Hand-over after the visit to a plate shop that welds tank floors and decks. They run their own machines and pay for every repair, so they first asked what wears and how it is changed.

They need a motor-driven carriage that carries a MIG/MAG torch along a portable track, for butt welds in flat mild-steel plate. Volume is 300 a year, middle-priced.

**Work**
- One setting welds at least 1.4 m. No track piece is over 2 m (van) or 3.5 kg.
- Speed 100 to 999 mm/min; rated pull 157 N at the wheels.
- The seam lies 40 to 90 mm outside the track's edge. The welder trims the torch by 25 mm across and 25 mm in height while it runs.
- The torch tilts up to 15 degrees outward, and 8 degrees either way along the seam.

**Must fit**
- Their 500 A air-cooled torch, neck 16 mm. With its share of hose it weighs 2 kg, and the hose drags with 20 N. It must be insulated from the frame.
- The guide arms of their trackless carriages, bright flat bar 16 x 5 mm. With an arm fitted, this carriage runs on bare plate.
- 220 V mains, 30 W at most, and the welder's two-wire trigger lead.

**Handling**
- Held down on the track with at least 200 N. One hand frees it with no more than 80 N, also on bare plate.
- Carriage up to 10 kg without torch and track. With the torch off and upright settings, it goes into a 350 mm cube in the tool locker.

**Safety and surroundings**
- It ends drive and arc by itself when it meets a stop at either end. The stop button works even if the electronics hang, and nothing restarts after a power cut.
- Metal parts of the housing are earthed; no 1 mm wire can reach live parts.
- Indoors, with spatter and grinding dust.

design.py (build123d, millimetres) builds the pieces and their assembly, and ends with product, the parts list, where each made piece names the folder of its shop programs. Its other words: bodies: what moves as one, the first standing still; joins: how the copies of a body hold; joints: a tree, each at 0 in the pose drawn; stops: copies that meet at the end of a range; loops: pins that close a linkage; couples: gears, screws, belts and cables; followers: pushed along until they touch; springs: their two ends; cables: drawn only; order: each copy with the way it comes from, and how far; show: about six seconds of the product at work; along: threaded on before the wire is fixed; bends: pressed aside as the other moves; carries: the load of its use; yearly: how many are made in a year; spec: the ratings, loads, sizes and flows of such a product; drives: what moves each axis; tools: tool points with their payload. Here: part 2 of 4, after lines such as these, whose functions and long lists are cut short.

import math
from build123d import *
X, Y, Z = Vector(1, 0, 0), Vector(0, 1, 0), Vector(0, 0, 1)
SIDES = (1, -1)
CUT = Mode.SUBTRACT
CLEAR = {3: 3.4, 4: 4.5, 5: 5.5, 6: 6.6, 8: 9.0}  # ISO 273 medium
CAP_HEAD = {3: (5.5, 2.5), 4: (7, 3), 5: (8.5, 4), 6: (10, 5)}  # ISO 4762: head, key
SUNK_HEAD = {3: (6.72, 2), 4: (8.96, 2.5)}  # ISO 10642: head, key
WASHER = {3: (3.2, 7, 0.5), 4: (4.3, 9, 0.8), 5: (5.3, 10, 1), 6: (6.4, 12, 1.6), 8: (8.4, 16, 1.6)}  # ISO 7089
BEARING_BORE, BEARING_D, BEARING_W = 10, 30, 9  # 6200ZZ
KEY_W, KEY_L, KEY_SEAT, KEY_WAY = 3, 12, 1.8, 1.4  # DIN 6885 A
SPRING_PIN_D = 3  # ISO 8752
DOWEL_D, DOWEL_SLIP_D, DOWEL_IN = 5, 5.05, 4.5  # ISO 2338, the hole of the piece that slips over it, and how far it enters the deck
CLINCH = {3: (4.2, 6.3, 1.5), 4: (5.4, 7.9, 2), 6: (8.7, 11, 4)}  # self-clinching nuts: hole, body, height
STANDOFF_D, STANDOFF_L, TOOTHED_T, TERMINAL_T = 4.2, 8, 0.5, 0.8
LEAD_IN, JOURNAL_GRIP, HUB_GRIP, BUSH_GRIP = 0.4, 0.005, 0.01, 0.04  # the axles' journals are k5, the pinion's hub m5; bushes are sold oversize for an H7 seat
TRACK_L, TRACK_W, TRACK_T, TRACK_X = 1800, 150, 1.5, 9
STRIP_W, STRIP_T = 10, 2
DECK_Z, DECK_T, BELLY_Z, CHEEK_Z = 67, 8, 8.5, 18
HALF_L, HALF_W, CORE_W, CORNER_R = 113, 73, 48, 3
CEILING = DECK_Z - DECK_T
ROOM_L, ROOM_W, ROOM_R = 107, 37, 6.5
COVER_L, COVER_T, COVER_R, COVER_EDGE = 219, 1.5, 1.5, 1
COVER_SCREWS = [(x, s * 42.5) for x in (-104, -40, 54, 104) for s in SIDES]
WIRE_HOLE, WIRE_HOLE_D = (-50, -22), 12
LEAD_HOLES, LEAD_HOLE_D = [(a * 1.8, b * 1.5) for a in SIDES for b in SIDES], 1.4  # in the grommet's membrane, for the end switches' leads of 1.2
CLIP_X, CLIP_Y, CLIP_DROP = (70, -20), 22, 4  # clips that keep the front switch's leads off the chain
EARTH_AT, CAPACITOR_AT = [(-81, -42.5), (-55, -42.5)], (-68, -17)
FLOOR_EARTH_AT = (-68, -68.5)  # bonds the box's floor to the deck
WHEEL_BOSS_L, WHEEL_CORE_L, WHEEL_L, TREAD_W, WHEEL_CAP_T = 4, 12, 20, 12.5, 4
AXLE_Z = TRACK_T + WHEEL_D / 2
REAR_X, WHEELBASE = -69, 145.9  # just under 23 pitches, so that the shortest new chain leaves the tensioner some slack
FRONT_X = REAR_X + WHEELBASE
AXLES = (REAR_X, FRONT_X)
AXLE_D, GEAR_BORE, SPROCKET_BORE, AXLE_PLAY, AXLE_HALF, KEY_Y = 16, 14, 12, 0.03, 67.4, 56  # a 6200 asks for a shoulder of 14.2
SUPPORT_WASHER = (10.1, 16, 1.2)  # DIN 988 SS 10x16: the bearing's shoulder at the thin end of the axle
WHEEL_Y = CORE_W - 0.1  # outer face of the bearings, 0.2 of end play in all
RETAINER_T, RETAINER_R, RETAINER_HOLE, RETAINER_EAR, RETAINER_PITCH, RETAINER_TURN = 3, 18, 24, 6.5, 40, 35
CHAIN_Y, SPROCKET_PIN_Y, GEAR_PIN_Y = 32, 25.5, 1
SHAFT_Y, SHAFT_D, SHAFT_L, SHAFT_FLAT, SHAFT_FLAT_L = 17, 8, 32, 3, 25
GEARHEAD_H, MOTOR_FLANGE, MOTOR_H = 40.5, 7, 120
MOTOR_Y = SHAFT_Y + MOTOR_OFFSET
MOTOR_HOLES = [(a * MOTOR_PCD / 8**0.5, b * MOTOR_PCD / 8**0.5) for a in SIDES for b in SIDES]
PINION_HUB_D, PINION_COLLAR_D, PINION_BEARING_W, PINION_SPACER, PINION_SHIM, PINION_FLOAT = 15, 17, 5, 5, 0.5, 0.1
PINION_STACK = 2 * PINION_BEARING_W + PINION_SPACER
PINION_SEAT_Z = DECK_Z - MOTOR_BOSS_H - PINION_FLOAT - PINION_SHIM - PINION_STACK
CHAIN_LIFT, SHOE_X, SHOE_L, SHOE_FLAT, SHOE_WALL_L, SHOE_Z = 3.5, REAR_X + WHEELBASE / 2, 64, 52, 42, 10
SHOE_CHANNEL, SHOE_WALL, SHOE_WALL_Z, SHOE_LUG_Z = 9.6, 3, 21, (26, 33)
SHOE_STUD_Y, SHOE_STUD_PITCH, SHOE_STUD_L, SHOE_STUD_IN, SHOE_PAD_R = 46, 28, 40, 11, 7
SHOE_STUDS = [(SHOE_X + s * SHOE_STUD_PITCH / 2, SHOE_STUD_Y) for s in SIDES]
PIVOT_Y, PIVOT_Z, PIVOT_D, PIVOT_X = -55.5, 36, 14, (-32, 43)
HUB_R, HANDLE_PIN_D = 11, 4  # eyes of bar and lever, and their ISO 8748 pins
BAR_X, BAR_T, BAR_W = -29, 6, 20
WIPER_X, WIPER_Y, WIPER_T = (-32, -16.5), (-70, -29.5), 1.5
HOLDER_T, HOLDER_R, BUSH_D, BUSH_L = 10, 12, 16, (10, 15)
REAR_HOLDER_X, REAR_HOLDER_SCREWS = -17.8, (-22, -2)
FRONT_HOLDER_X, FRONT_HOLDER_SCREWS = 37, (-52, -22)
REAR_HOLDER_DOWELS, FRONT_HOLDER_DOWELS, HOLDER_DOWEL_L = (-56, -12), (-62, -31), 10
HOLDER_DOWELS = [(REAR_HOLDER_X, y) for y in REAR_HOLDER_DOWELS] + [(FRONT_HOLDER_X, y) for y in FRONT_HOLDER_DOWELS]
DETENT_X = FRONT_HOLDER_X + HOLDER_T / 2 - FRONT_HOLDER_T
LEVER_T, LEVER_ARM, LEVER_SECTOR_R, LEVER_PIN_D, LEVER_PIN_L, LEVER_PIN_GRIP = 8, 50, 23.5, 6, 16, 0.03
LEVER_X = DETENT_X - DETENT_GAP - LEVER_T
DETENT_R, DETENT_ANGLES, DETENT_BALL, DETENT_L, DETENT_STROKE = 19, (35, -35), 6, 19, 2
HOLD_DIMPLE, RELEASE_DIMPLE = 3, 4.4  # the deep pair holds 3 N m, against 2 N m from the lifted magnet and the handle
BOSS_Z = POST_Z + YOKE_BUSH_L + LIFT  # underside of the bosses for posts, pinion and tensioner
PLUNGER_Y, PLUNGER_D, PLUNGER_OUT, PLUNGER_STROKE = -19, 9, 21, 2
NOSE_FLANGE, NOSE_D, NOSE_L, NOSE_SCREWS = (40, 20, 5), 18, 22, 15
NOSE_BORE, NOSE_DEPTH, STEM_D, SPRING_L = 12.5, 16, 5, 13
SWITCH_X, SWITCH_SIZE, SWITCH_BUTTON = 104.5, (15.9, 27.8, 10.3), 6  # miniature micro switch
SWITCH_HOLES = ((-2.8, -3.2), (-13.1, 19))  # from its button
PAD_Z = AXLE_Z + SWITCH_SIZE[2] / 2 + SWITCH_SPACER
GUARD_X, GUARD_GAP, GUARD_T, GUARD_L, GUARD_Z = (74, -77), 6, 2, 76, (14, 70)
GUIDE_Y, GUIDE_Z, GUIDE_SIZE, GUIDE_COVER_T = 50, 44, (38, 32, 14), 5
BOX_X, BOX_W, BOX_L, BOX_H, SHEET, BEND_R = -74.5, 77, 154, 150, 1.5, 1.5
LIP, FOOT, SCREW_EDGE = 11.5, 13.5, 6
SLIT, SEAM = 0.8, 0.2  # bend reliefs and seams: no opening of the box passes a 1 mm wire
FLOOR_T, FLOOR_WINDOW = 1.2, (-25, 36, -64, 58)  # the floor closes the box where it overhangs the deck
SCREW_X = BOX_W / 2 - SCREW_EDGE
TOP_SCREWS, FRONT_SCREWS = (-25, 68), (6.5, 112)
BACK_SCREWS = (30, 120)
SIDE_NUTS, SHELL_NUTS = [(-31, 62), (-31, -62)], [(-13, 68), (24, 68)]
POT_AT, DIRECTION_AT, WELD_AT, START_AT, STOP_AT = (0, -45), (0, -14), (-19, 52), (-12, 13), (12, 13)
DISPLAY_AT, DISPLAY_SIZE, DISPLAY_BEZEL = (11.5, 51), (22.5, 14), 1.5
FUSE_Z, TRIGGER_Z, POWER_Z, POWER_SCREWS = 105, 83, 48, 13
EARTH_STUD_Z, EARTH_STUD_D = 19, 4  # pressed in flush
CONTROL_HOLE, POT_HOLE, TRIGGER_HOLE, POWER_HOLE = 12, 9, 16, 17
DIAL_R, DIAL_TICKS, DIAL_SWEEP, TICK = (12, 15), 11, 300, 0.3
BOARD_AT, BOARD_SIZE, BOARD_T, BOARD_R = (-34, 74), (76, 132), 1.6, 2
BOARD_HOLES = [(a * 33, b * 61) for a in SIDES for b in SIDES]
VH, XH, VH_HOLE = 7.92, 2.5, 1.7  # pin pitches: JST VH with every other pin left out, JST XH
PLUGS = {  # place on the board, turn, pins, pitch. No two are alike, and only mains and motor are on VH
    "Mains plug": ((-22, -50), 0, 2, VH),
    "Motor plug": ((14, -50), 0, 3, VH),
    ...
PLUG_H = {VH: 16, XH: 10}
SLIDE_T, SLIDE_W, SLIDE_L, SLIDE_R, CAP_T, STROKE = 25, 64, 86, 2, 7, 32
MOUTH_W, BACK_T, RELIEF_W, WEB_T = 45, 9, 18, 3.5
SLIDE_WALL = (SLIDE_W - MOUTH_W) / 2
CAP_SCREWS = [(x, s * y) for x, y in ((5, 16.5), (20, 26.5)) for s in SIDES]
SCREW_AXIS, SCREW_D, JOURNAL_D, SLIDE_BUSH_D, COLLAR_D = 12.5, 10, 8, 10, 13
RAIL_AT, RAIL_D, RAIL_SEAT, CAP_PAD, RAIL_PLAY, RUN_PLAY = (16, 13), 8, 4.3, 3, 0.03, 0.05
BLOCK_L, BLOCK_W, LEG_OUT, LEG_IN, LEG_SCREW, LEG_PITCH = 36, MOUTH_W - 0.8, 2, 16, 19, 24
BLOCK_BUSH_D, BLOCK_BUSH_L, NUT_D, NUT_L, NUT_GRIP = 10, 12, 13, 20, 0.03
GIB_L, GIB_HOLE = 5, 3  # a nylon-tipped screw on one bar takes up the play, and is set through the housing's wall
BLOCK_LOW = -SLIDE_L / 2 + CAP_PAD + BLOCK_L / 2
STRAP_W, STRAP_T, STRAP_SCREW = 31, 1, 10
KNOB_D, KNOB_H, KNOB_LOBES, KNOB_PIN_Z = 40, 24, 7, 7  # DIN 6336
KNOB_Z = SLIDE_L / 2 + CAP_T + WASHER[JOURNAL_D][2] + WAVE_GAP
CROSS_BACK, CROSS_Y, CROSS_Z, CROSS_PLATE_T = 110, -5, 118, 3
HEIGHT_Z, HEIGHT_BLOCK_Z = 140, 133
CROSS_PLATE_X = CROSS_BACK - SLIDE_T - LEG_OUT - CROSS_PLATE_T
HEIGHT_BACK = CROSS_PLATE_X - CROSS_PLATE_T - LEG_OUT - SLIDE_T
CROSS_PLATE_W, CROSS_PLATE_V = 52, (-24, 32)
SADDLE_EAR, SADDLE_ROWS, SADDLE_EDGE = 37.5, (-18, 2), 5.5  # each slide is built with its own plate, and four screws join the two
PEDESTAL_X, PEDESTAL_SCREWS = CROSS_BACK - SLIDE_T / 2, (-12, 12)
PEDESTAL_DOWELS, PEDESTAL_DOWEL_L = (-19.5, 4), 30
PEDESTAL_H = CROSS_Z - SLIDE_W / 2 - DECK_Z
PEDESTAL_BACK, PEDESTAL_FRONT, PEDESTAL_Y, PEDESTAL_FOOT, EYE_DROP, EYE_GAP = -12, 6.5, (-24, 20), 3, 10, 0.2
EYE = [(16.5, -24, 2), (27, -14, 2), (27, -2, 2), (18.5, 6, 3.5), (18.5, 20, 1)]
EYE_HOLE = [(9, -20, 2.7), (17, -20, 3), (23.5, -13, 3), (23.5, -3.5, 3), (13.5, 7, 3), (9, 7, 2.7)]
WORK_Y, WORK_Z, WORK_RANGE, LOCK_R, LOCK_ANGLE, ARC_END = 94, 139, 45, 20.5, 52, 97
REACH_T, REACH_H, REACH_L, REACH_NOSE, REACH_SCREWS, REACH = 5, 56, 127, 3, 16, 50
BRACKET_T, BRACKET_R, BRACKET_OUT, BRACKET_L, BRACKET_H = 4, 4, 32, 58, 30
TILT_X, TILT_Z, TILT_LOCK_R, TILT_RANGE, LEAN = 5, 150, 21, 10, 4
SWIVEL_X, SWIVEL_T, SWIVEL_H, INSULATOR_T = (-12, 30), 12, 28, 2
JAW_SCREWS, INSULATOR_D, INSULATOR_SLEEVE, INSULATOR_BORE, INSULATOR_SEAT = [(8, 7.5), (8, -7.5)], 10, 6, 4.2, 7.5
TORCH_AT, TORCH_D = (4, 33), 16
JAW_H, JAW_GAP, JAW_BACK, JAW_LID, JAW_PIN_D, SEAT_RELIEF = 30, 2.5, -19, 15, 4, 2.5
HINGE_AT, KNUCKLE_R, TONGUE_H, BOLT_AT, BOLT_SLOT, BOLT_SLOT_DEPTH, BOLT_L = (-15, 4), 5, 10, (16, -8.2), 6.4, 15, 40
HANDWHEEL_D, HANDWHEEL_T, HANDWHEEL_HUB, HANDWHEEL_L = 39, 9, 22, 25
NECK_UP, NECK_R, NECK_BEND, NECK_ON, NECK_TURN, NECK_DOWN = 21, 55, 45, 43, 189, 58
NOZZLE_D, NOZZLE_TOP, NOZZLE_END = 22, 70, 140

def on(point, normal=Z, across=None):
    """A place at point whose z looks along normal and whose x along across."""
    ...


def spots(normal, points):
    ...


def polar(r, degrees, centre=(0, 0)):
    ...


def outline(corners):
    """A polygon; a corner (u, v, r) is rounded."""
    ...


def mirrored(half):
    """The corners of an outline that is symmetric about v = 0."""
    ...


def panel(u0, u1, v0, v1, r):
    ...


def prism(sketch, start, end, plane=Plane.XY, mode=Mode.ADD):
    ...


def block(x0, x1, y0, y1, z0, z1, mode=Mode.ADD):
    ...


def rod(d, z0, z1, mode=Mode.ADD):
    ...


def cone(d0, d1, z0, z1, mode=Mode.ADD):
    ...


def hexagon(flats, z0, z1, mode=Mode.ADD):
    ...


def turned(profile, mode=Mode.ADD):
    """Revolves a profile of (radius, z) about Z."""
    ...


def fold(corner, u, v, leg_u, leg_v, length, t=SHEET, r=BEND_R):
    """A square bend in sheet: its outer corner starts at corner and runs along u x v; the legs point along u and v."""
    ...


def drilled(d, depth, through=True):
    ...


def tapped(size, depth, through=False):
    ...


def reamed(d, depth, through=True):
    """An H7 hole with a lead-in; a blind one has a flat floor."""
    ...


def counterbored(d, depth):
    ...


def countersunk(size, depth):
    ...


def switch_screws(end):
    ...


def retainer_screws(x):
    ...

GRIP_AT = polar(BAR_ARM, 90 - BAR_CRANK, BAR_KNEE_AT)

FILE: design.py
# ================================================================ end stops
def make_plunger_housing():
    w, h, t = NOSE_FLANGE
    with BuildPart() as housing:
        prism(panel(-w / 2, w / 2, -h / 2, h / 2, 2), 0, t)
        rod(NOSE_D, t, NOSE_L)
        with spots(-Z, [(0, 0, 0)]):
            counterbored(NOSE_BORE, NOSE_DEPTH)
        with spots(-Z, [(0, 0, NOSE_DEPTH)]):
            reamed(PLUNGER_D, NOSE_L - NOSE_DEPTH)
        with Locations((0, 0, t)), GridLocations(2 * NOSE_SCREWS, 0, 2, 1):
            drilled(CLEAR[4], t)
    return housing.part


def plunger_profile():
    r, tip, tail = (PLUNGER_D - RUN_PLAY) / 2, NOSE_L + PLUNGER_OUT, ROOM_L - HALF_L
    return [(0, tail), (STEM_D / 2 - 0.3, tail), (STEM_D / 2, tail + 0.3), (STEM_D / 2, PLUNGER_STROKE), (4, PLUNGER_STROKE), (4, SPRING_L), (6, SPRING_L),
            (6, NOSE_DEPTH), (r, NOSE_DEPTH), (r, tip, 4), (0, tip)]


def make_plunger():
    with BuildPart() as plunger:
        turned(plunger_profile())
    return plunger.part


SPRING_D, SPRING_WIRE, SPRING_FREE, SPRING_COILS = 10.5, 0.9, 18, 5


def make_plunger_spring():
    with BuildPart() as spring:
        rod(SPRING_D, 0, SPRING_L)
        rod(SPRING_D - 2 * SPRING_WIRE, 0, SPRING_L, CUT)
    return spring.part


SWITCH_LUGS = [(-4, SWITCH_SIZE[1] - SWITCH_BUTTON + 5), (-8.5, SWITCH_SIZE[1] - SWITCH_BUTTON + 5)]


def make_end_switch():
    deep, long, thick = SWITCH_SIZE
    with BuildPart() as switch:
        prism(panel(-deep, 0, -SWITCH_BUTTON, long - SWITCH_BUTTON, 2), -thick / 2, thick / 2)
        block(-6, 0, -1.45, 1.45, -2.05, 2.05, CUT)
        with Locations(*SWITCH_HOLES):
            rod(3.2, -thick, thick, CUT)
        for x, y in SWITCH_LUGS:
            block(x - 0.25, x + 0.25, y - 5, y, -2.4, 2.4)
    return switch.part


def make_switch_button():
    with BuildPart() as button:
        block(-3, ROOM_L - SWITCH_X, -1.4, 1.4, -2, 2)
    return button.part


# ================================================================ control box
BEND = SHEET + BEND_R
WALL_X, FRONT_Y, BACK_Y, LIP_Z = BOX_W / 2, SHEET - BOX_L / 2, BOX_L / 2, BOX_H - SHEET
LAND, LIP_END = 2 * BEND, 72  # lips stop short of the corners, which the walls fill


def lip(corner, u, v, leg, length):
    """A lip along u, bent from the edge of a wall that runs along v, with a relief slit at each end."""
    plane = Plane(origin=corner, x_dir=u, z_dir=u.cross(v))
    prism(outline([(0, 0), (SHEET, 0), (SHEET, BEND), (0, BEND)]), min(length, 0) - SLIT, max(length, 0) + SLIT, plane, CUT)
    fold(corner, u, v, leg, 2 * BEND, length)


def box_wall(s, end):
    """The wall at s * WALL_X, with the lips that the panel is screwed to."""
    near, high = FRONT_Y + SEAM, LIP_Z - SEAM
    prism(outline([(near, 0), (end, 0), (end, high), (near, high, BEND_R)]), *sorted((s * WALL_X, s * (WALL_X - SHEET))), Plane.YZ)
    lip((s * WALL_X, FRONT_Y + LAND, LIP_Z), -s * X, -Z, LIP, -s * (LIP_END - FRONT_Y - LAND))
    lip((s * WALL_X, FRONT_Y, 0), -s * X, Y, LIP, -s * (LIP_Z - LAND))
    with Locations(*[(s * SCREW_X, y, LIP_Z) for y in TOP_SCREWS]):
        drilled(CLINCH[3][0], SHEET)
    with spots(-Y, [(s * SCREW_X, FRONT_Y, z) for z in FRONT_SCREWS]):
        drilled(CLINCH[3][0], SHEET)


def make_box_shell():
    with BuildPart() as shell:
        box_wall(1, BACK_Y - BEND)
        fold((WALL_X, BACK_Y, 0), -X, -Y, BOX_W, BEND + 1, LIP_Z - SEAM)
        lip((SHELL_NUTS[0][0] - 8, BACK_Y, 0), -Y, Z, FOOT + 2.5, SHELL_NUTS[0][0] - SHELL_NUTS[1][0] - 16)
        with Locations(*[(*p, SHEET) for p in SHELL_NUTS]):
            drilled(CLINCH[4][0], SHEET)
        with Locations(*[(-SCREW_X, BACK_Y, z) for z in BACK_SCREWS]), Locations(on((0, 0, 0), Y)):
            rod(CLEAR[3] + 0.4, -SHEET, 0, CUT)
    return shell.part


def make_box_side():
    back = BACK_Y - SHEET
    with BuildPart() as side:
        box_wall(-1, back - SEAM)
        lip((-WALL_X, back, 0), X, -Y, LIP, LAND - LIP_Z)
        lip((-WALL_X, FRONT_Y + LAND, 0), X, Z, FOOT, FRONT_Y + 2 * LAND - back)
        with spots(Y, [(-SCREW_X, back, z) for z in BACK_SCREWS]):
            drilled(CLINCH[3][0], SHEET)
        with Locations(*[(*p, SHEET) for p in SIDE_NUTS]):
            drilled(CLINCH[4][0], SHEET)
        with spots(X, [(-WALL_X, BOARD_AT[0] + u, BOARD_AT[1] + v) for u, v in BOARD_HOLES]):
            rod(STANDOFF_D, 0, SHEET, CUT)
    return side.part


def make_box_floor():
    with BuildPart() as floor:
        prism(panel(-WALL_X, WALL_X, -BACK_Y, BACK_Y, 1), 0, FLOOR_T)
        prism(panel(*FLOOR_WINDOW, 2), 0, FLOOR_T, mode=CUT)
        with Locations(*SIDE_NUTS, *SHELL_NUTS, (FLOOR_EARTH_AT[0] - BOX_X, FLOOR_EARTH_AT[1])):
            rod(CLEAR[4], 0, FLOOR_T, CUT)
    return floor.part


TICK_ANGLES = [90 + DIAL_SWEEP * (k / (DIAL_TICKS - 1) - 0.5) for k in range(DIAL_TICKS)]


def make_panel(ticks=True):
    with BuildPart() as sheet:
        fold((-WALL_X, -BACK_Y, BOX_H), Y, -Z, BOX_L, BOX_H, -BOX_W)
        with Locations((0, 0, LIP_Z)):
            with Locations(DIRECTION_AT, WELD_AT, START_AT, STOP_AT):
                rod(CONTROL_HOLE + 0.3, 0, SHEET, CUT)
            with Locations(POT_AT):
                rod(POT_HOLE + 0.3, 0, SHEET, CUT)
            with Locations(*[(s * SCREW_X, y) for s in SIDES for y in TOP_SCREWS]):
                rod(CLEAR[3] + 0.4, 0, SHEET, CUT)
            with Locations(DISPLAY_AT):
                Box(DISPLAY_SIZE[0] + 0.4, DISPLAY_SIZE[1] + 0.4, 4 * SHEET, mode=CUT)
        front = [(CONTROL_HOLE + 0.3, [(0, FUSE_Z)]), (TRIGGER_HOLE + 0.3, [(0, TRIGGER_Z)]), (POWER_HOLE + 0.3, [(0, POWER_Z)]),
                 (CLEAR[3], [(0, POWER_Z + s * POWER_SCREWS) for s in SIDES]), (CLEAR[3] + 0.4, [(s * SCREW_X, z) for s in SIDES for z in FRONT_SCREWS])]
        for d, places in front:
            with spots(-Y, [(x, FRONT_Y, z) for x, z in places]):
                rod(d, 0, SHEET, CUT)
        with spots(-Y, [(0, -BACK_Y, EARTH_STUD_Z)]):
            drilled(EARTH_STUD_D, SHEET)
        if ticks:  # the speed dial
            with Locations(*[Pos(*POT_AT, BOX_H) * Rot(0, 0, a) for a in TICK_ANGLES]):
                block(*DIAL_R, -TICK / 2, TICK / 2, -TICK, 0, CUT)
    return sheet.part


def make_main_board():
    with BuildPart() as board:
        with BuildSketch():
            RectangleRounded(*BOARD_SIZE, BOARD_R)
            with Locations(*BOARD_HOLES):
                Circle(1.6, mode=CUT)
            for place, turn, pins, _ in [plug for plug in PLUGS.values() if plug[3] == VH]:
                with Locations(Location(place, turn)), GridLocations(VH, 0, pins, 1):
                    Circle(VH_HOLE / 2, mode=CUT)
        extrude(amount=BOARD_T)
    return board.part


# ---- bought controls: the panel's outer face is z = 0
TOGGLE_LUGS, BUTTON_LUGS, POT_LUGS = [(-9, 0, -26), (0, 0, -26), (9, 0, -26)], [(-3, 0, -24), (3, 0, -24)], [(-5, 0, -17), (0, 0, -17), (5, 0, -17)]
FUSE_LUGS, TRIGGER_LUGS, POWER_LUGS = [(-2.5, 0, -30), (2.5, 0, -30)], [(-3, 0, -13), (3, 0, -13)], [(-4, 2, -14), (4, 2, -14), (0, -4, -14)]
DISPLAY_LUGS = [(XH * (k - 1.5), -9, -12) for k in range(4)]
CONTROL_WASHER_T, INLAY_D, INLAY_T, SPEED_KNOB_H = 0.5, 10, 0.6, 21
NUT_H, BUTTON_STROKE, TOGGLE_THROW, TOGGLE_PIVOT, TOGGLE_BALL = 2.5, 2, 15, 8.5, 11
BOOT_Z = CONTROL_WASHER_T + NUT_H


def lugs(tips, root, d=1.6):
    for x, y, z in tips:
        with Locations((x, y)):
            rod(d, z, root)


def toggle_seat():
    with Locations((0, 0, TOGGLE_PIVOT)):
        Sphere(TOGGLE_BALL / 2 + 0.05, mode=CUT)


def make_toggle():
    with BuildPart() as toggle:
        block(-14, 14, -7.5, 7.5, -21, -SHEET)
        rod(CONTROL_HOLE, -SHEET, 7)
        toggle_seat()
        lugs(TOGGLE_LUGS, -21)
    return toggle.part


def make_toggle_boot():
    with BuildPart() as boot:
        turned([(0, BOOT_Z), (9.8, BOOT_Z), (9.8, BOOT_Z + 4.5, 1.5), (6, TOGGLE_PIVOT + 0.5), (0, TOGGLE_PIVOT + 0.5)])
        rod(CONTROL_HOLE, 0, 7.2, CUT)
        toggle_seat()
    return boot.part


def make_toggle_lever():
    """The lever in the finger of its boot, about its pivot."""
    with BuildPart() as lever:
        Sphere(TOGGLE_BALL / 2)
        turned([(0, 0), (4, 0), (3.5, 19.5, 3.2), (0, 19.5)])
    return lever.part


def make_button_body():
    with BuildPart() as body:
        turned([(0, -19), (5.5, -19), (5.5, -9), (CONTROL_HOLE / 2, -9), (CONTROL_HOLE / 2, 0), (8, 0), (8, 1.2), (7.3, 1.2), (7.3, 15, 0.8), (5.8, 15), (5.8, 8 - BUTTON_STROKE), (0, 8 - BUTTON_STROKE)])
        lugs(BUTTON_LUGS, -19)
    return body.part


def make_button_cap():
    with BuildPart() as cap:
        turned([(0, 8), (5.75, 8), (5.75, 17.5, 1.5), (0, 18)])
    return cap.part


def make_potentiometer():
    with BuildPart() as pot:
        rod(24, -12, -SHEET)
        rod(POT_HOLE, -SHEET, 5)
        rod(6.05, -6, 5, CUT)
        lugs(POT_LUGS, -12)
    return pot.part


def make_potentiometer_shaft():
    with BuildPart() as shaft:
        turned([(0, -6), (3, -6), (3, 17.5), (2.5, 18), (0, 18)])
    return shaft.part


def make_speed_knob():
    with BuildPart() as knob:
        turned([(0, 5.5), (9.5, 5.5), (9.5, 9), (8.4, 10), (7.4, SPEED_KNOB_H, 1), (0, SPEED_KNOB_H)])
        rod(INLAY_D, SPEED_KNOB_H - INLAY_T, SPEED_KNOB_H, CUT)
        with PolarLocations(9.2, 8, start_angle=22.5):
            rod(3.4, 10.5, 22, CUT)
        block(-0.5, 0.5, 6, 9.4, 9, 20.5)  # pointer
        rod(5.92, 5.5, 18, CUT)
    return knob.part


def make_knob_inlay():
    with BuildPart() as inlay:
        turned([(0, 0), (INLAY_D / 2, 0), (INLAY_D / 2, INLAY_T), (0, INLAY_T + 0.3)])
    return inlay.part


def make_display():
    w, h = DISPLAY_SIZE
    with BuildPart() as display:
        block(-w / 2, w / 2, -h / 2, h / 2, -7, 0)
        block(-w / 2 - 2.5, w / 2 + 2.5, -h / 2 - 4, h / 2 + 2.5, -7, -SHEET)
        block(DISPLAY_BEZEL - w / 2, w / 2 - DISPLAY_BEZEL, DISPLAY_BEZEL - h / 2, h / 2 - DISPLAY_BEZEL, -0.4, 0, CUT)  # the window in its bezel
        lugs(DISPLAY_LUGS, -7, 1)
    return display.part


def make_fuse_holder():
    with BuildPart() as holder:
        turned([(0, -25), (5, -25), (5, -10), (CONTROL_HOLE / 2, -10), (CONTROL_HOLE / 2, 0), (8.5, 0), (8.5, 2), (7.4, 2), (6, 14, 1), (0, 14)])
        with PolarLocations(7.4, 10):
            rod(2, 5, 14, CUT)
        lugs(FUSE_LUGS, -25)
    return holder.part


def socket_barrel(thread, d, high, pins):
    turned([(0, -8), (thread / 2, -8), (thread / 2, 0), (d / 2 + 1.5, 0), (d / 2 + 1.5, 1.5), (d / 2, 1.5), (d / 2, high, 0.4), (d / 2 - 1.3, high), (d / 2 - 1.3, 2), (0, 2)])
    block(-0.8, 0.8, d / 2 - 2.4, d / 2 - 1, 2, high - 1)  # key
    block(-1, 1, d / 2 - 0.7, d / 2, high / 2 - 1, high / 2 + 2, CUT)  # the dent that forms it
    lugs(pins, high - 2, 2)


def make_trigger_socket():
    with BuildPart() as socket:
        socket_barrel(TRIGGER_HOLE, 15.5, 10, TRIGGER_LUGS)
    return socket.part


def make_power_socket():
    with BuildPart() as socket:
        socket_barrel(POWER_HOLE, 19, 11, POWER_LUGS)
        turned([(9.5, 3), (9.5, 4.2), (8.9, 4.2), (8.9, 3)], CUT)  # the neck behind its coupling thread
        with BuildSketch():
            add(outline([(0, POWER_SCREWS + 8, 4), (-14, 0, 11), (0, -POWER_SCREWS - 8, 4), (14, 0, 11)]))
            Circle(9, mode=CUT)
        extrude(amount=1.5)
        with GridLocations(0, 2 * POWER_SCREWS, 1, 2):
            rod(3.2, 0, 1.5, CUT)
    return socket.part


def make_panel_nut(thread, flats):
    with BuildPart() as nut:
        hexagon(flats, 0, NUT_H)
        rod(thread, 0, NUT_H, CUT)
    return nut.part


def make_plug(pins, pitch):  # header and its keyed plug
    half, deep = pitch * (pins - 1) / 2 + 2, 4 if pitch == VH else 2.8
    with BuildPart() as plug:
        block(-half, half, -deep, deep, 0, PLUG_H[pitch])
        block(-half / 2, half / 2, deep - 1, deep, PLUG_H[pitch] - 4, PLUG_H[pitch], CUT)
    return plug.part


CAPACITOR_LUGS = [(0, -13, 30), (0, -37, 30)]


def make_capacitor():
    with BuildPart() as capacitor:
        prism(panel(-7, 7, -44, -7, 2), 0, 26)
        prism(panel(-5, 5, -9, 5, 2), 0, 2.5)
        rod(CLEAR[4], 0, 2.5, CUT)
        lugs([(x, y, 26) for x, y, _ in CAPACITOR_LUGS], CAPACITOR_LUGS[0][2])
    return capacitor.part


def make_ring_terminal():
    with BuildPart() as terminal:
        rod(8, 0, TERMINAL_T)
        block(-2, 2, 3, 7, 0, TERMINAL_T)
        block(-2.5, 2.5, 7, 13, 0, 3.5)
        rod(4.3, 0, TERMINAL_T, CUT)
    return terminal.part


def make_grommet():
    r = WIRE_HOLE_D / 2
    with BuildPart() as grommet:
        turned([(r - 1.5, -DECK_T), (r + 0.2, -DECK_T), (r + 0.2, 0), (r + 1.5, 0), (r + 1.5, 1.5, 0.5), (r - 1.5, 1.5, 0.8)])
        rod(WIRE_HOLE_D - 2, -0.6, 0.6)  # the membrane
        with Locations(*LEAD_HOLES):
            rod(LEAD_HOLE_D, -0.6, 0.6, CUT)
    return grommet.part


def make_cable_clip():
    with BuildPart() as clip:
        block(-6, 6, -6, 6, -1.5, 0)
        prism(panel(-4, 4, -CLIP_DROP - 3, -1, 1.5), -2.5, 2.5, Plane.YZ)
        prism(panel(-2.8, 2.8, -CLIP_DROP - 1.8, 1.8 - CLIP_DROP, 1), -3, 3, Plane.YZ, CUT)
    return clip.part


# ================================================================ slides
def slide_section():
    """The extruded housing."""
    mouth, relief = MOUTH_W / 2, RELIEF_W / 2
    return outline(mirrored([(0, SLIDE_W / 2, SLIDE_R), (SLIDE_T, SLIDE_W / 2, SLIDE_R), (SLIDE_T, mouth, 0.5), (BACK_T, mouth, 1), (BACK_T, relief, 1), (WEB_T, relief, 1)]))


def slide_housing():
    prism(slide_section(), -SLIDE_L / 2, SLIDE_L / 2)
    for s in SIDES:
        with spots(s * Z, [(*p, s * SLIDE_L / 2) for p in CAP_SCREWS]):
            tapped(4, 10.5)
    with spots(Y, [(RAIL_AT[0], SLIDE_W / 2, 0)]):
        drilled(GIB_HOLE, SLIDE_WALL)


def make_cross_slide_housing():
    with BuildPart() as housing:
        slide_housing()
        with spots(Y, [(CROSS_BACK - PEDESTAL_X, SLIDE_W / 2, CROSS_Y - y) for y in PEDESTAL_SCREWS]):
            tapped(5, SLIDE_WALL, through=True)
        with spots(Y, [(CROSS_BACK - PEDESTAL_X, SLIDE_W / 2, CROSS_Y - y) for y in PEDESTAL_DOWELS]):
            reamed(DOWEL_SLIP_D, SLIDE_WALL)
    return housing.part


def make_height_slide_housing():
    with BuildPart() as housing:
        slide_housing()
        with spots(-X, [(0, a * REACH_SCREWS, WORK_Z - HEIGHT_Z + b * REACH_SCREWS) for a in SIDES for b in SIDES]):
            tapped(5, BACK_T, through=True)
    return housing.part


def make_slide_cap():
    notch, face = STRAP_W / 2 + 0.3, SLIDE_T - STRAP_T
    with BuildPart() as cap:
        prism(panel(0, SLIDE_T, -SLIDE_W / 2, SLIDE_W / 2, SLIDE_R), 0, CAP_T)
        block(face, SLIDE_T, -notch, notch, 0, CAP_T, CUT)
        for s in SIDES:  # pads that locate the cap in the housing
            prism(panel(BACK_T + 0.15, face - 1, *sorted((s * 7.5, s * (MOUTH_W / 2 - 0.15))), 2), -CAP_PAD, 0)
        with spots(-Z, [(RAIL_AT[0], s * RAIL_AT[1], -CAP_PAD) for s in SIDES]):
            reamed(RAIL_D, RAIL_SEAT, through=False)
        with spots(-Z, [(SCREW_AXIS, 0, 0)]):
            reamed(SLIDE_BUSH_D, CAP_T)
        with Locations(*[(*p, CAP_T) for p in CAP_SCREWS]):
            drilled(CLEAR[4], CAP_T)
            counterbored(7.5, 4.2)
        with spots(X, [(face, s * STRAP_SCREW, CAP_T / 2 + 0.3) for s in SIDES]):
            tapped(3, 5.8)
    return cap.part


def make_slide_block():
    side, front, legs = BLOCK_W / 2, SLIDE_T - STRAP_T - 1, SLIDE_T + LEG_OUT
    half = [(WEB_T + 0.8, 5.5, 2), (BACK_T + 0.6, 7.5, 4.2), (BACK_T + 0.6, side, 1), (legs, side), (legs, LEG_IN), (front, LEG_IN)]
    with BuildPart() as slider:
        prism(outline(mirrored(half)), -BLOCK_L / 2, BLOCK_L / 2)
        with Locations(*[(RAIL_AT[0], s * RAIL_AT[1], BLOCK_L / 2) for s in SIDES]):
            reamed(BLOCK_BUSH_D, BLOCK_L)
        with Locations((SCREW_AXIS, 0, BLOCK_L / 2)):
            drilled(SCREW_D + 0.5, BLOCK_L)
            reamed(NUT_D, NUT_L, through=False)
        with spots(X, [(legs, a * LEG_SCREW, b * LEG_PITCH / 2) for a in SIDES for b in SIDES]):
            tapped(3, 5.8)
        with spots(Y, [(RAIL_AT[0], side, 0)]):
            tapped(4, side - RAIL_AT[1] - RAIL_D / 2, through=True)
    return slider.part


def make_slide_nut():
    r = (NUT_D + NUT_GRIP) / 2
    with BuildPart() as nut:
        turned([(0, -NUT_L), (r - LEAD_IN, -NUT_L), (r, LEAD_IN - NUT_L), (r, 0), (0, 0)])
        with spots(-Z, [(0, 0, -NUT_L)]):
            tapped(SCREW_D, NUT_L, through=True)
    return nut.part


def make_gib_screw():
    with BuildPart() as screw:
        shank(4, GIB_L - 1)
        rod(2.5, -GIB_L, 1 - GIB_L)
        hexagon(2, -2, 0, CUT)
    return screw.part


SCREW_RELIEF_D, SCREW_RELIEF_L = 7.7, 3
SCREW_THREAD = (-SLIDE_L / 2 + 1, BLOCK_LOW + STROKE + BLOCK_L / 2 - SCREW_RELIEF_L)  # from its chamfer to its relief


def slide_screw_profile():
    journal, r, (start, end) = (JOURNAL_D - RUN_PLAY) / 2, SCREW_D / 2, SCREW_THREAD
    tail, head, collar = 1 - SLIDE_L / 2 - CAP_T, KNOB_Z + 14, SLIDE_L / 2
    relief, shoulder = SCREW_RELIEF_D / 2, end + SCREW_RELIEF_L
    return [(0, tail), (journal - 0.5, tail), (journal, tail + 0.5), (journal, start), (r, start + r - journal), (r, end), (relief, end), (relief, shoulder),
            (COLLAR_D / 2, shoulder), (COLLAR_D / 2, collar), (journal, collar), (journal, head - 0.5), (journal - 0.5, head), (0, head)]


def make_slide_screw():
    with BuildPart() as screw:
        turned(slide_screw_profile())
        with spots(Y, [(0, JOURNAL_D / 2, KNOB_Z + KNOB_PIN_Z)]):
            drilled(SPRING_PIN_D, JOURNAL_D)
    return screw.part


RAIL_L = SLIDE_L + 2 * (RAIL_SEAT - CAP_PAD) - 0.6


def make_guide_bar():
    r, half = (RAIL_D - RAIL_PLAY) / 2, RAIL_L / 2
    with BuildPart() as bar:
        turned(mirrored([(0, half), (r - 0.5, half), (r, half - 0.5)]))
    return bar.part


def make_slide_cover():
    half = SLIDE_L / 2 + CAP_T
    with BuildPart() as cover:
        prism(panel(-STRAP_W / 2, STRAP_W / 2, -half, half, 0.5), 0, STRAP_T)
        with GridLocations(2 * STRAP_SCREW, SLIDE_L + CAP_T + 0.6, 2, 2):
            rod(CLEAR[3], 0, STRAP_T, CUT)
    return cover.part


def make_star_knob():
    with BuildPart() as knob:
        with BuildSketch(Plane.XY.offset(KNOB_H - 13)) as star:
            Circle(KNOB_D / 2)
            with PolarLocations(KNOB_D / 2 + 4.6, KNOB_LOBES):
                Circle(7.5, mode=CUT)
            fillet(star.vertices(), 2.5)
        extrude(amount=13)
        turned([(0, 0), (KNOB_D, 0), (KNOB_D, KNOB_H - 6), (KNOB_D / 2 - 4, KNOB_H - 1, 30), (0, KNOB_H)], Mode.INTERSECT)
        turned([(0, 0), (8.5, 0), (9.5, KNOB_H - 12), (0, KNOB_H - 12)])
        rod(JOURNAL_D, 0, 15, CUT)
        with spots(Y, [(0, 0, KNOB_PIN_Z)]):
            rod(SPRING_PIN_D, -11, 11, CUT)
    return knob.part


CROSS_BLOCK_SCREWS = [(a * LEG_PITCH / 2, b * LEG_SCREW) for a in SIDES for b in SIDES]
HEIGHT_BLOCK_SCREWS = [(a * LEG_SCREW, HEIGHT_BLOCK_Z - CROSS_Z + b * LEG_PITCH / 2) for a in SIDES for b in SIDES]


SADDLE_SCREWS = [(s * SADDLE_EAR, v) for s in SIDES for v in SADDLE_ROWS]


def saddle_plate():
    """The outline that the plates of both slides share."""
    (low, high), ear, rise = CROSS_PLATE_V, SADDLE_EAR + SADDLE_EDGE, max(SADDLE_ROWS) + SADDLE_EDGE
    half = [(ear, low, 3), (ear, rise, 3), (CROSS_PLATE_W / 2, rise, 3), (CROSS_PLATE_W / 2, high, 1.5)]
    prism(outline(half + [(-u, v, r) for u, v, r in reversed(half)]), 0, CROSS_PLATE_T)


def make_cross_plate():
    with BuildPart() as plate:
        saddle_plate()
        with spots(-Z, [(*p, 0) for p in CROSS_BLOCK_SCREWS]):
            countersunk(3, CROSS_PLATE_T)
        with spots(-Z, [(*p, 0) for p in SADDLE_SCREWS]):
            tapped(4, CROSS_PLATE_T, through=True)
    return plate.part


def make_height_plate():
    with BuildPart() as plate:
        saddle_plate()
        with Locations(*[(*p, CROSS_PLATE_T) for p in HEIGHT_BLOCK_SCREWS]):
            countersunk(3, CROSS_PLATE_T)
        with Locations(*SADDLE_SCREWS):
            rod(CLEAR[4], 0, CROSS_PLATE_T, CUT)
    return plate.part


def make_pedestal():
    near, far = PEDESTAL_Y
    with BuildPart() as pedestal:
        prism(outline([(PEDESTAL_BACK, near, 2), *EYE, (PEDESTAL_BACK, far, 2)]), -EYE_DROP, PEDESTAL_FOOT)
        block(PEDESTAL_BACK, HALF_L - PEDESTAL_X + EYE_GAP, near, far, -EYE_DROP, 0, CUT)  # the eye hangs over the deck's edge
        prism(outline(EYE_HOLE), -EYE_DROP, PEDESTAL_FOOT, mode=CUT)
        prism(panel(PEDESTAL_BACK, PEDESTAL_FRONT, near, far, 2), 0, PEDESTAL_H)
        with Locations(*[(0, y, PEDESTAL_H) for y in PEDESTAL_SCREWS]):
            drilled(CLEAR[5], PEDESTAL_H)
        with Locations(*[(0, y, PEDESTAL_H) for y in PEDESTAL_DOWELS]):
            reamed(DOWEL_D, PEDESTAL_H)
    return pedestal.part


# ================================================================ torch holder
def arc_slot(r, start, end, size):
    """The slot in which a screw of that size swings from start to end."""
    spare = math.degrees((CLEAR[size] - size) / 2 / r)
    with BuildSketch() as slot:
        with BuildLine() as centre:
            CenterArc((0, 0), r, start + spare, end - start - 2 * spare)
        SlotArc(centre.edge(), CLEAR[size])
    return slot.sketch


def make_extension_plate():
    half, first = REACH_H / 2, -WORK_Y - REACH_SCREWS
    with BuildPart() as plate:
        with BuildSketch():
            add(outline(mirrored([(-REACH_L, half, 2), (REACH_NOSE, half)])))
            with Locations((REACH_NOSE, 0)):
                Circle(half)
            with Locations((first + REACH_SCREWS + REACH / 2, 0)), GridLocations(0, 2 * REACH_SCREWS, 1, 2):
                SlotOverall(2 * REACH_SCREWS + REACH + 5, CLEAR[5], mode=CUT)
            Circle(CLEAR[6] / 2 - 0.15, mode=CUT)
            add(arc_slot(LOCK_R, -ARC_END, ARC_END, 6), mode=CUT)
        extrude(amount=REACH_T)
    return plate.part


def make_angle_bracket():
    """About the work pivot, on the face that lies against the extension plate."""
    low, high = (TILT_Z - WORK_Z + s * BRACKET_H / 2 for s in (-1, 1))
    flat, tilt = BRACKET_OUT - BRACKET_T - BRACKET_R, (TILT_X - HEIGHT_BACK + REACH_T, TILT_Z - WORK_Z)
    with BuildPart() as bracket:
        fold((0, BRACKET_OUT, low), -X, -Y, BRACKET_L, BRACKET_OUT - flat + 1, BRACKET_H, BRACKET_T, BRACKET_R)
        prism(outline([(flat, low), (flat, high), (-11, high, 14), (-11, -11, 10), (8, -11, 6), (flat - 7, low, 6)]), -BRACKET_T, 0, Plane.YZ)
        with spots(X, [(0, 0, 0), (0, *polar(LOCK_R, LOCK_ANGLE))]):
            drilled(CLINCH[6][0], BRACKET_T)
        leg = Plane(origin=(tilt[0], BRACKET_OUT, tilt[1]), x_dir=X, z_dir=-Y)
        prism(arc_slot(TILT_LOCK_R, -TILT_RANGE, TILT_RANGE, 5), 0, BRACKET_T, leg, CUT)
        with Locations(leg):
            rod(CLEAR[5] - 0.2, 0, BRACKET_T, CUT)
    return bracket.part


def make_swivel_block():
    """About the travel pivot; z looks toward the torch, y down."""
    with BuildPart() as swivel:
        prism(panel(*SWIVEL_X, -SWIVEL_H / 2, SWIVEL_H / 2, 1), 0, SWIVEL_T)
        with spots(-Z, [(0, 0, 0), (TILT_LOCK_R, 0, 0)]):
            tapped(5, SWIVEL_T, through=True)
        with spots(-Z, [(*p, 0) for p in JAW_SCREWS]):
            drilled(INSULATOR_SLEEVE + 0.1, SWIVEL_T)
            counterbored(INSULATOR_D + 0.2, INSULATOR_SEAT)
    return swivel.part


def make_insulating_plate():
    with BuildPart() as plate:
        prism(panel(SWIVEL_X[0], TORCH_AT[0] + 10, -SWIVEL_H / 2, SWIVEL_H / 2, 1), 0, INSULATOR_T)
        with Locations(*[(*p, INSULATOR_T) for p in JAW_SCREWS]):
            drilled(CLEAR[4], INSULATOR_T)
    return plate.part


def make_insulating_bush():
    with BuildPart() as bush:
        rod(INSULATOR_D, -2, 0)
        rod(INSULATOR_SLEEVE - 0.1, 0, SWIVEL_T - INSULATOR_SEAT - 0.3)
        rod(INSULATOR_BORE, -2, SWIVEL_T, CUT)
    return bush.part


SEAT_CORNER = TORCH_D / 2 * math.tan(math.pi / 6)  # the six-sided seat of a 16 mm torch
SEAT_MOUTH = 2 * SEAT_CORNER - JAW_GAP * math.tan(math.pi / 6)


def torch_seat(s):
    return [(SEAT_MOUTH, s * JAW_GAP), (SEAT_CORNER, s * TORCH_D / 2), (-SEAT_CORNER, s * TORCH_D / 2), (-SEAT_MOUTH, s * JAW_GAP)]


def seat_reliefs(s):
    with Locations(*[(x, s * TORCH_D / 2, JAW_H / 2) for x in (SEAT_CORNER, -SEAT_CORNER)]):
        drilled(SEAT_RELIEF, JAW_H)


def bolt_slot(end):
    """The open slot in which the eye bolt swings."""
    return panel(end, 30, -BOLT_SLOT / 2, BOLT_SLOT / 2, BOLT_SLOT / 2 - 0.1)

def make_fixed_jaw():
    (hx, hy), r, half = HINGE_AT, KNUCKLE_R, JAW_H / 2
    with BuildPart() as jaw:
        prism(outline([(hx - r, JAW_BACK, 1), (10, JAW_BACK), (10, -14, 4.2), (22, -14, 0.5), (22, -JAW_GAP, 0.5), *torch_seat(-1), (hx + r, -JAW_GAP), (hx + r, hy), (hx - r, hy)]), -half, half)
        with Locations(HINGE_AT):
            rod(2 * r, -half, half)
        block(hx - r, -SEAT_MOUTH, -JAW_GAP, hy + r, -TONGUE_H / 2 - 0.1, TONGUE_H / 2 + 0.1, CUT)
        prism(bolt_slot(8), 0, BOLT_SLOT_DEPTH, Plane.XZ, CUT)
        seat_reliefs(-1)
        with Locations((*HINGE_AT, half), (*BOLT_AT, half)):
            drilled(JAW_PIN_D, JAW_H)
        with spots(-Y, [(x - TORCH_AT[0], JAW_BACK, z) for x, z in JAW_SCREWS]):
            tapped(4, 6.7)
    return jaw.part


def make_moving_jaw():
    (hx, hy), r, half = HINGE_AT, KNUCKLE_R, JAW_H / 2
    heel, toe = hx + r + 0.8, -SEAT_MOUTH - (JAW_GAP + r - hy) * math.tan(math.pi / 6)
    with BuildPart() as jaw:
        prism(outline([(heel, JAW_LID, 2), (heel, JAW_GAP), *reversed(torch_seat(1)), (24, JAW_GAP, 0.5), (24, JAW_LID, 0.5)]), -half, half)
        prism(outline([(-SEAT_MOUTH, JAW_GAP), (heel + 2, JAW_LID), (hx - r, hy + r + 2, 4.5), (hx - r, hy - r, 4.8), (toe, hy - r, 2)]), -TONGUE_H / 2, TONGUE_H / 2)
        prism(bolt_slot(BOLT_AT[0] - BOLT_SLOT / 2), -JAW_LID, 0, Plane.XZ, CUT)
        seat_reliefs(1)
        with Locations((*HINGE_AT, TONGUE_H / 2)):
            reamed(JAW_PIN_D + 0.1, TONGUE_H)
    return jaw.part


def make_swing_bolt():
    with BuildPart() as bolt:
        rod(10, -3, 3)
        with spots(Y, [(0, 0, 0)]):
            rod(5.8, 3, 12)
            rod(6, 12, BOLT_L)
        rod(JAW_PIN_D + 0.1, -3, 3, CUT)
    return bolt.part


def handwheel_profile():
    hub, r, neck = HANDWHEEL_HUB / 2, HANDWHEEL_D / 2, HANDWHEEL_L - HANDWHEEL_T
    return [(0, 0), (hub - 0.5, 0), (hub, 0.5), (hub, neck, 2), (r, neck, 1.2), (r, HANDWHEEL_L, 1.2), (0, HANDWHEEL_L)]


def make_handwheel():
    with BuildPart() as wheel:
        turned(handwheel_profile())
        with spots(-Z, [(0, 0, 0)]):
            tapped(6, 18.5)
    return wheel.part


# ---- the bought torch, about the middle of the clamp
NECK_END = on((NECK_R * (1 - math.cos(math.radians(NECK_BEND))), 0, NECK_UP + NECK_R * math.sin(math.radians(NECK_BEND)))) * Rot(0, NECK_BEND, 0)
NECK_TAIL = NECK_END * Pos(0, 0, NECK_ON)


def make_torch_neck():  # copper tube and insulating sheath as one piece
    with BuildPart() as neck:
        with BuildLine(Plane.XZ):
            Line((0, -NECK_DOWN), (0, NECK_UP))
            bend = CenterArc((NECK_R, NECK_UP), NECK_R, 180, -NECK_BEND)
            PolarLine(bend @ 1, NECK_ON, 90 - NECK_BEND)
        with BuildSketch(Plane.XY.offset(-NECK_DOWN)):
            Circle(TORCH_D / 2)
            Circle(2.5, mode=CUT)
        sweep()
    return neck.part


def make_torch_tail():
    with BuildPart() as tail:
        turned([(2.5, 0), (6.5, 0), (6.5, 19), (5.8, 20), (5.8, 27), (4.5, 27), (4.5, 29), (5.8, 29), (5.8, 32), (4.8, 33), (4.8, 52, 0.5), (2.5, 52)])
        with spots(Y, [(0, 0, 36)]):
            rod(2.5, -6, 6, CUT)  # gas inlet
    return tail.part


def make_torch_seal():
    with BuildPart() as seal:
        Torus(5.3, 0.8)
    return seal.part


def make_torch_insulator():
    with BuildPart() as insulator:
        turned([(2.5, -NECK_DOWN), (NOZZLE_D / 2 - 1, -NECK_DOWN, 1), (NOZZLE_D / 2 - 1, -NOZZLE_TOP), (9, -NOZZLE_TOP), (9, -NOZZLE_TOP - 15), (2.5, -NOZZLE_TOP - 15)])
    return insulator.part


def make_torch_nozzle():
    r = NOZZLE_D / 2
    with BuildPart() as nozzle:
        turned([(9, -NOZZLE_TOP), (r, -NOZZLE_TOP, 0.8), (r + 0.5, 14 - NOZZLE_END), (r - 0.5, -NOZZLE_END), (9, -NOZZLE_END)])
    return nozzle.part


def make_contact_tip():
    with BuildPart() as tip:
        turned([(0.6, -NOZZLE_TOP - 15), (6, -NOZZLE_TOP - 15), (6, 30 - NOZZLE_END), (4, 30 - NOZZLE_END), (4, 8 - NOZZLE_END), (2.5, 2 - NOZZLE_END), (0.6, 2 - NOZZLE_END)])
    return tip.part


# ================================================================ standard parts
def shank(d, length, top=0):
    turned([(0, top), (d / 2, top), (d / 2, 0.12 * d - length), (0.39 * d, -length), (0, -length)])


def make_cap_screw(d, length):
    head, key = CAP_HEAD[d]
    with BuildPart() as screw:
        turned([(0, 0), (head / 2, 0), (head / 2, 0.9 * d), (0.45 * head, d), (0, d)])
        shank(d, length)
        hexagon(key, 0.45 * d, d, CUT)
    return screw.part


def make_sunk_screw(d, length):
    head, key = SUNK_HEAD[d]
    with BuildPart() as screw:
        cone(d, head, (d - head) / 2, 0)
        shank(d, length, (d - head) / 2)
        hexagon(key, -0.44 * d, 0, CUT)
    return screw.part


def make_pan_screw(d, length):
    head, high = {3: (5.6, 2.4), 4: (8, 3.1)}[d]
    with BuildPart() as screw:
        turned([(0, 0), (head / 2, 0), (head / 2, high, 0.55 * high), (0, high)])
        shank(d, length)
        with Locations((0, 0, high)), PolarLocations(0, 2, angular_range=180):
            Box(d, 0.22 * d, 1.1 * high, mode=CUT)
    return screw.part


def make_button_screw(d, length):
    with BuildPart() as screw:
        turned([(0, 0), (0.95 * d, 0), (0.95 * d, 0.1 * d), (0.7 * d, 0.42 * d, 0.5 * d), (0.4 * d, 0.55 * d), (0, 0.55 * d)])
        shank(d, length)
        hexagon(2, 0.2 * d, d, CUT)
    return screw.part


def make_set_screw(d, length):
    with BuildPart() as screw:
        shank(d, length)
        hexagon(d / 2, -0.4 * length, 0, CUT)
    return screw.part


def make_thumb_screw(d, length):
    """DIN 653."""
    with BuildPart() as screw:
        turned([(0, 0), (8, 0, 0.5), (8, 3.5, 0.5), (0, 3.5)])
        shank(d, length)
    return screw.part


def make_ring(bore, outside, length):
    with BuildPart() as ring:
        rod(outside, 0, length)
        rod(bore, 0, length, CUT)
    return ring.part


def make_pin(d, length):
    with BuildPart() as pin:
        turned([(0, 0), (d / 2 - 0.3, 0), (d / 2, 0.5), (d / 2, length - 0.5), (d / 2 - 0.3, length), (0, length)])
    return pin.part


def make_spring_pin(d, length):
    """As it sits in its hole; free, it is 0.3 to 0.5 larger."""
    with BuildPart() as pin:
        turned([(0.3 * d, 0), (d / 2 - 0.3, 0), (d / 2, 0.5), (d / 2, length - 0.5), (d / 2 - 0.3, length), (0.3 * d, length)])
    return pin.part


def make_key():
    with BuildPart() as key:
        with BuildSketch():
            SlotOverall(KEY_L, KEY_W)
        extrude(amount=KEY_W)
    return key.part


def make_stud(d, length):
    with BuildPart() as stud:
        shank(d, length)
    return stud.part


NUT = {3: (5.5, 2.4), 4: (7, 3.2)}  # ISO 4032: flats, height
THIN_NUT, LOCK_NUT = (8, 2.5), (8, 6.2)  # M5 to ISO 4035 and ISO 7040


def make_hex_nut(d, flats, high):
    with BuildPart() as nut:
        hexagon(flats, 0, high)
        rod(d, 0, high, CUT)
    return nut.part


def make_dome_nut():
    with BuildPart() as nut:
        hexagon(13, 0, 6.4)
        turned([(0, 6.4), (6.15, 6.4), (6.15, 16, 6), (0, 16)])
        rod(8, 0, 9.6, CUT)
    return nut.part


def make_clinch_nut(d):
    hole, body, high = CLINCH[d]
    with BuildPart() as nut:
        rod(body, 0, high)
        rod(hole, -0.9, 0)
        rod(d, -0.9, high, CUT)
    return nut.part


def make_clinch_stud(d, length):
    with BuildPart() as stud:
        turned([(0, 0), (d / 2, 0), (d / 2, length - 0.5), (0.39 * d, length), (0, length)])
    return stud.part


# ================================================================ where each copy stands
BOX = Pos(BOX_X, 0, DECK_Z + FLOOR_T)
BOARD = BOX * on((STANDOFF_L - WALL_X, *BOARD_AT), X, Y)
CROSS, HEIGHT = on((CROSS_BACK, CROSS_Y, CROSS_Z), -Y, -X), Pos(HEIGHT_BACK, 0, HEIGHT_Z)
SLIDES = (CROSS, HEIGHT)
CAPS = [slide * end * Pos(0, 0, SLIDE_L / 2) for slide in SLIDES for end in (Pos(), Rot(180, 0, 0))]
CROSS_PLATE = on((CROSS_PLATE_X, 0, CROSS_Z), X, Y)
HEIGHT_PLATE = CROSS_PLATE * Pos(0, 0, -CROSS_PLATE_T)
BLOCKS = [CROSS * Pos(0, 0, CROSS_Y), HEIGHT * Pos(0, 0, HEIGHT_BLOCK_Z - HEIGHT_Z)]
REACH_X = HEIGHT_BACK - REACH_T
WORK_SCREWS = [on((HEIGHT_BACK, *p), X) for p in ((WORK_Y, WORK_Z), polar(LOCK_R, LOCK_ANGLE, (WORK_Y, WORK_Z)))]
REACH_PLACES = [on((REACH_X, a * REACH_SCREWS, WORK_Z + b * REACH_SCREWS), -X) for a in SIDES for b in SIDES]
TILT = Pos(TILT_X, WORK_Y + BRACKET_OUT, TILT_Z) * Rot(0, -LEAN, 0)
TILT_SCREWS = [TILT * on((x, -BRACKET_T, 0), -Y) for x in (0, TILT_LOCK_R)]
SWIVEL, CLAMP = TILT * on((0, 0, 0), Y, X), TILT * Pos(TORCH_AT)
TORCH = CLAMP * Rot(0, 0, NECK_TURN)
WHEELS = [on((x, s * WHEEL_Y, AXLE_Z), s * Y, Z) for x in AXLES for s in SIDES]
APEX = (REAR_X, SHAFT_Y, AXLE_Z)
PINION_SEAT = Pos(REAR_X, SHAFT_Y, PINION_SEAT_Z)
PINION_BEARINGS = [PINION_SEAT * Pos(0, 0, z) for z in (0, PINION_BEARING_W + PINION_SPACER)]
OVER_LUG, UNDER_LUG = ([on((*p, z), way) for p in SHOE_STUDS] for z, way in ((SHOE_LUG_Z[1], Z), (SHOE_LUG_Z[0], -Z)))
NOSES = [on((s * HALF_L, PLUNGER_Y, AXLE_Z), s * X, Y) for s in SIDES]
SWITCHES = [Pos(s * SWITCH_X, PLUNGER_Y, AXLE_Z) * Rot(0, 90 - 90 * s, 0) for s in SIDES]
SWITCH_FIXINGS = [on((x, y, PAD_Z), -Z) for s in SIDES for x, y in switch_screws(s)]
GUIDE = on((HALF_L, GUIDE_Y, GUIDE_Z), X, Y)
GUIDE_FACE = GUIDE * Pos(0, 0, GUIDE_SIZE[2] + GUIDE_COVER_T)
GUARD_Y = HALF_W + GUARD_GAP + GUARD_T
GRIP = on((BAR_X + BAR_T, PIVOT_Y + GRIP_AT[0], PIVOT_Z + GRIP_AT[1]), X, Y)
HOLDERS = ((REAR_HOLDER_X, REAR_HOLDER_SCREWS), (FRONT_HOLDER_X, FRONT_HOLDER_SCREWS))
DETENTS = [polar(DETENT_R, a, (PIVOT_Y, PIVOT_Z)) for a in DETENT_ANGLES]
BALL_X = LEVER_X + LEVER_T + math.sqrt(DETENT_BALL**2 - HOLD_DIMPLE**2) / 2
BALL_FLUSH = DETENT_X + DETENT_BALL / 2 - BALL_X
COLLAR_X = REAR_HOLDER_X + HOLDER_T / 2 + RUN_PLAY


def pivot(x):
    return on((x, PIVOT_Y, PIVOT_Z), X, Y)


def top(point, turn=0):
    return BOX * Pos(*point, BOX_H) * Rot(0, 0, turn)


def front(x, z):
    return BOX * on((x, -BACK_Y, z), -Y, X)


def above(places, z):
    return [p * Pos(0, 0, z) for p in places]


TOGGLES, BUTTONS = [top(DIRECTION_AT), top(WELD_AT, 90)], [top(START_AT), top(STOP_AT)]
POWER_FIXINGS = [front(0, POWER_Z + s * POWER_SCREWS) for s in SIDES]
BOARD_FIXINGS = [BOARD * Pos(p) for p in BOARD_HOLES]
BEHIND = -SHEET - NUT_H
BOX_FIXINGS = [BOX * on((*p, -FLOOR_T - DECK_T), -Z) for p in SIDE_NUTS + SHELL_NUTS]
BACK_FIXINGS = [BOX * on((-SCREW_X, BACK_Y, z), Y) for z in BACK_SCREWS]
TOP_FIXINGS = [top((s * SCREW_X, y)) for s in SIDES for y in TOP_SCREWS]
FRONT_FIXINGS = [front(s * SCREW_X, z) for s in SIDES for z in FRONT_SCREWS]
SHELL_LIPS, SIDE_LIPS = TOP_FIXINGS[:2] + FRONT_FIXINGS[:2], TOP_FIXINGS[2:] + FRONT_FIXINGS[2:] + BACK_FIXINGS
EARTH_STUD = BOX * on((0, -BACK_Y, EARTH_STUD_Z), Y, Z)
EARTH_POINTS = [Pos(*p, DECK_Z) * Rot(0, 0, 180) for p in EARTH_AT] + above([EARTH_STUD], SHEET)
FLOOR_EARTH = [Pos(*FLOOR_EARTH_AT, DECK_Z + FLOOR_T)]

AT = {
    "Track band": [Pos(TRACK_X, 0, 0)],
    "Track strip": [Pos(TRACK_X, s * (TRACK_W - STRIP_W) / 2, TRACK_T + STRIP_T / 2) for s in SIDES],
    "Track stop": [Pos(TRACK_X + s * TRACK_L / 2, 0, TRACK_T) * Rot(0, 0, 90 - 90 * s) for s in SIDES],
    "Chassis": [Pos()],
    "Bottom cover": [Pos(0, 0, BELLY_Z - COVER_T)],
    "Bottom cover screw": [on((x, y, BELLY_Z - COVER_T), -Z) for x, y in COVER_SCREWS],
    "Axle": [on((x, 0, AXLE_Z), Y, Z) for x in AXLES],
    "Bearing inner ring": above(WHEELS, -BEARING_W),
    "Bearing outer ring": above(WHEELS, -BEARING_W),
    "Support washer": above(WHEELS[::2], -BEARING_W - SUPPORT_WASHER[2]),
    "Bearing plate": [on((x, s * CORE_W, AXLE_Z), s * Y, X.rotate(Axis.Y, -RETAINER_TURN)) for x in AXLES for s in SIDES],
    "Bearing plate screw": [on((u, s * (CORE_W + RETAINER_T), z), s * Y) for x in AXLES for s in SIDES for u, z in retainer_screws(x)],
    "Wheel key": [on((x, s * KEY_Y, AXLE_Z + BEARING_BORE / 2 - KEY_SEAT), Z, Y) for x in AXLES for s in SIDES],
    "Wheel centre": WHEELS,
    "Tyre": WHEELS,
    "Wheel cap": above(WHEELS, WHEEL_L),
    "Wheel screw, thread lock": above(WHEELS, WHEEL_L + WHEEL_CAP_T),
    "Sprocket": [on((x, CHAIN_Y, AXLE_Z), Y, Z) for x in AXLES],
    "Chain": [on((REAR_X, CHAIN_Y, AXLE_Z), Y, X)],
    "Chain tensioner": [Pos(SHOE_X, CHAIN_Y, 0)],
    "Tensioner stud, thread lock": [Pos(*p, BOSS_Z + SHOE_STUD_IN) for p in SHOE_STUDS],
    "Tensioner washer": OVER_LUG + UNDER_LUG,
    "Tensioner back nut": above(OVER_LUG, WASHER[5][2]),
    "Tensioner nut": above(UNDER_LUG, WASHER[5][2]),
    "Bevel gear": [on(APEX, -Y, Z)],
    "Bevel pinion": [on(APEX, Z, -Y)],
    "Pinion bearing inner ring": PINION_BEARINGS,
    "Pinion bearing outer ring": PINION_BEARINGS,
    "Pinion spacer": above([PINION_SEAT], PINION_BEARING_W),
    "Pinion outer spacer": above([PINION_SEAT], PINION_BEARING_W),
    "Pinion shim": above([PINION_SEAT], PINION_STACK),
    "Drive pin": [Pos(x, y, AXLE_Z - 10) for x, y in ((REAR_X, SPROCKET_PIN_Y), (FRONT_X, SPROCKET_PIN_Y), (REAR_X, GEAR_PIN_Y))],
    "Gear motor": [Pos(REAR_X, MOTOR_Y, DECK_Z)],
    "Motor shaft": [on((REAR_X, SHAFT_Y, DECK_Z), Z, -Y)],
    "Motor screw": [Pos(REAR_X + x, MOTOR_Y + y, DECK_Z + GEARHEAD_H + MOTOR_FLANGE) for x, y in MOTOR_HOLES],
    "Handle bar": [pivot(BAR_X)],
    "Grip core": [GRIP],
    "Grip": [GRIP],
    "Grip nut, thread lock": [GRIP * on((0, 0, -BAR_T), -Z)],
    "Slot cover": [Pos(sum(WIPER_X) / 2, sum(WIPER_Y) / 2, DECK_Z)],
    "Rear lever holder": [pivot(REAR_HOLDER_X - HOLDER_T / 2)],
    "Front lever holder": [pivot(DETENT_X)],
    "Rear handle bush": [pivot(REAR_HOLDER_X - HOLDER_T / 2)],
    "Front handle bush": [pivot(DETENT_X + 1)],
    "Holder screw, thread lock": [Pos(x, y, DECK_Z - 5) for x, ys in HOLDERS for y in ys],
    "Holder dowel": [Pos(*p, CEILING + DOWEL_IN - HOLDER_DOWEL_L) for p in HOLDER_DOWELS],
    "Handle shaft": [pivot(PIVOT_X[0])],
    "Inner lever": [pivot(LEVER_X)],
    "Lever pin": [pivot(LEVER_X + LEVER_T - LEVER_PIN_L) * Pos(LEVER_ARM, 0)],
    "Handle pin": [Pos(x, PIVOT_Y, PIVOT_Z - HUB_R) for x in (BAR_X + BAR_T / 2, LEVER_X + LEVER_T / 2)],
    "Set collar": [pivot(COLLAR_X)],
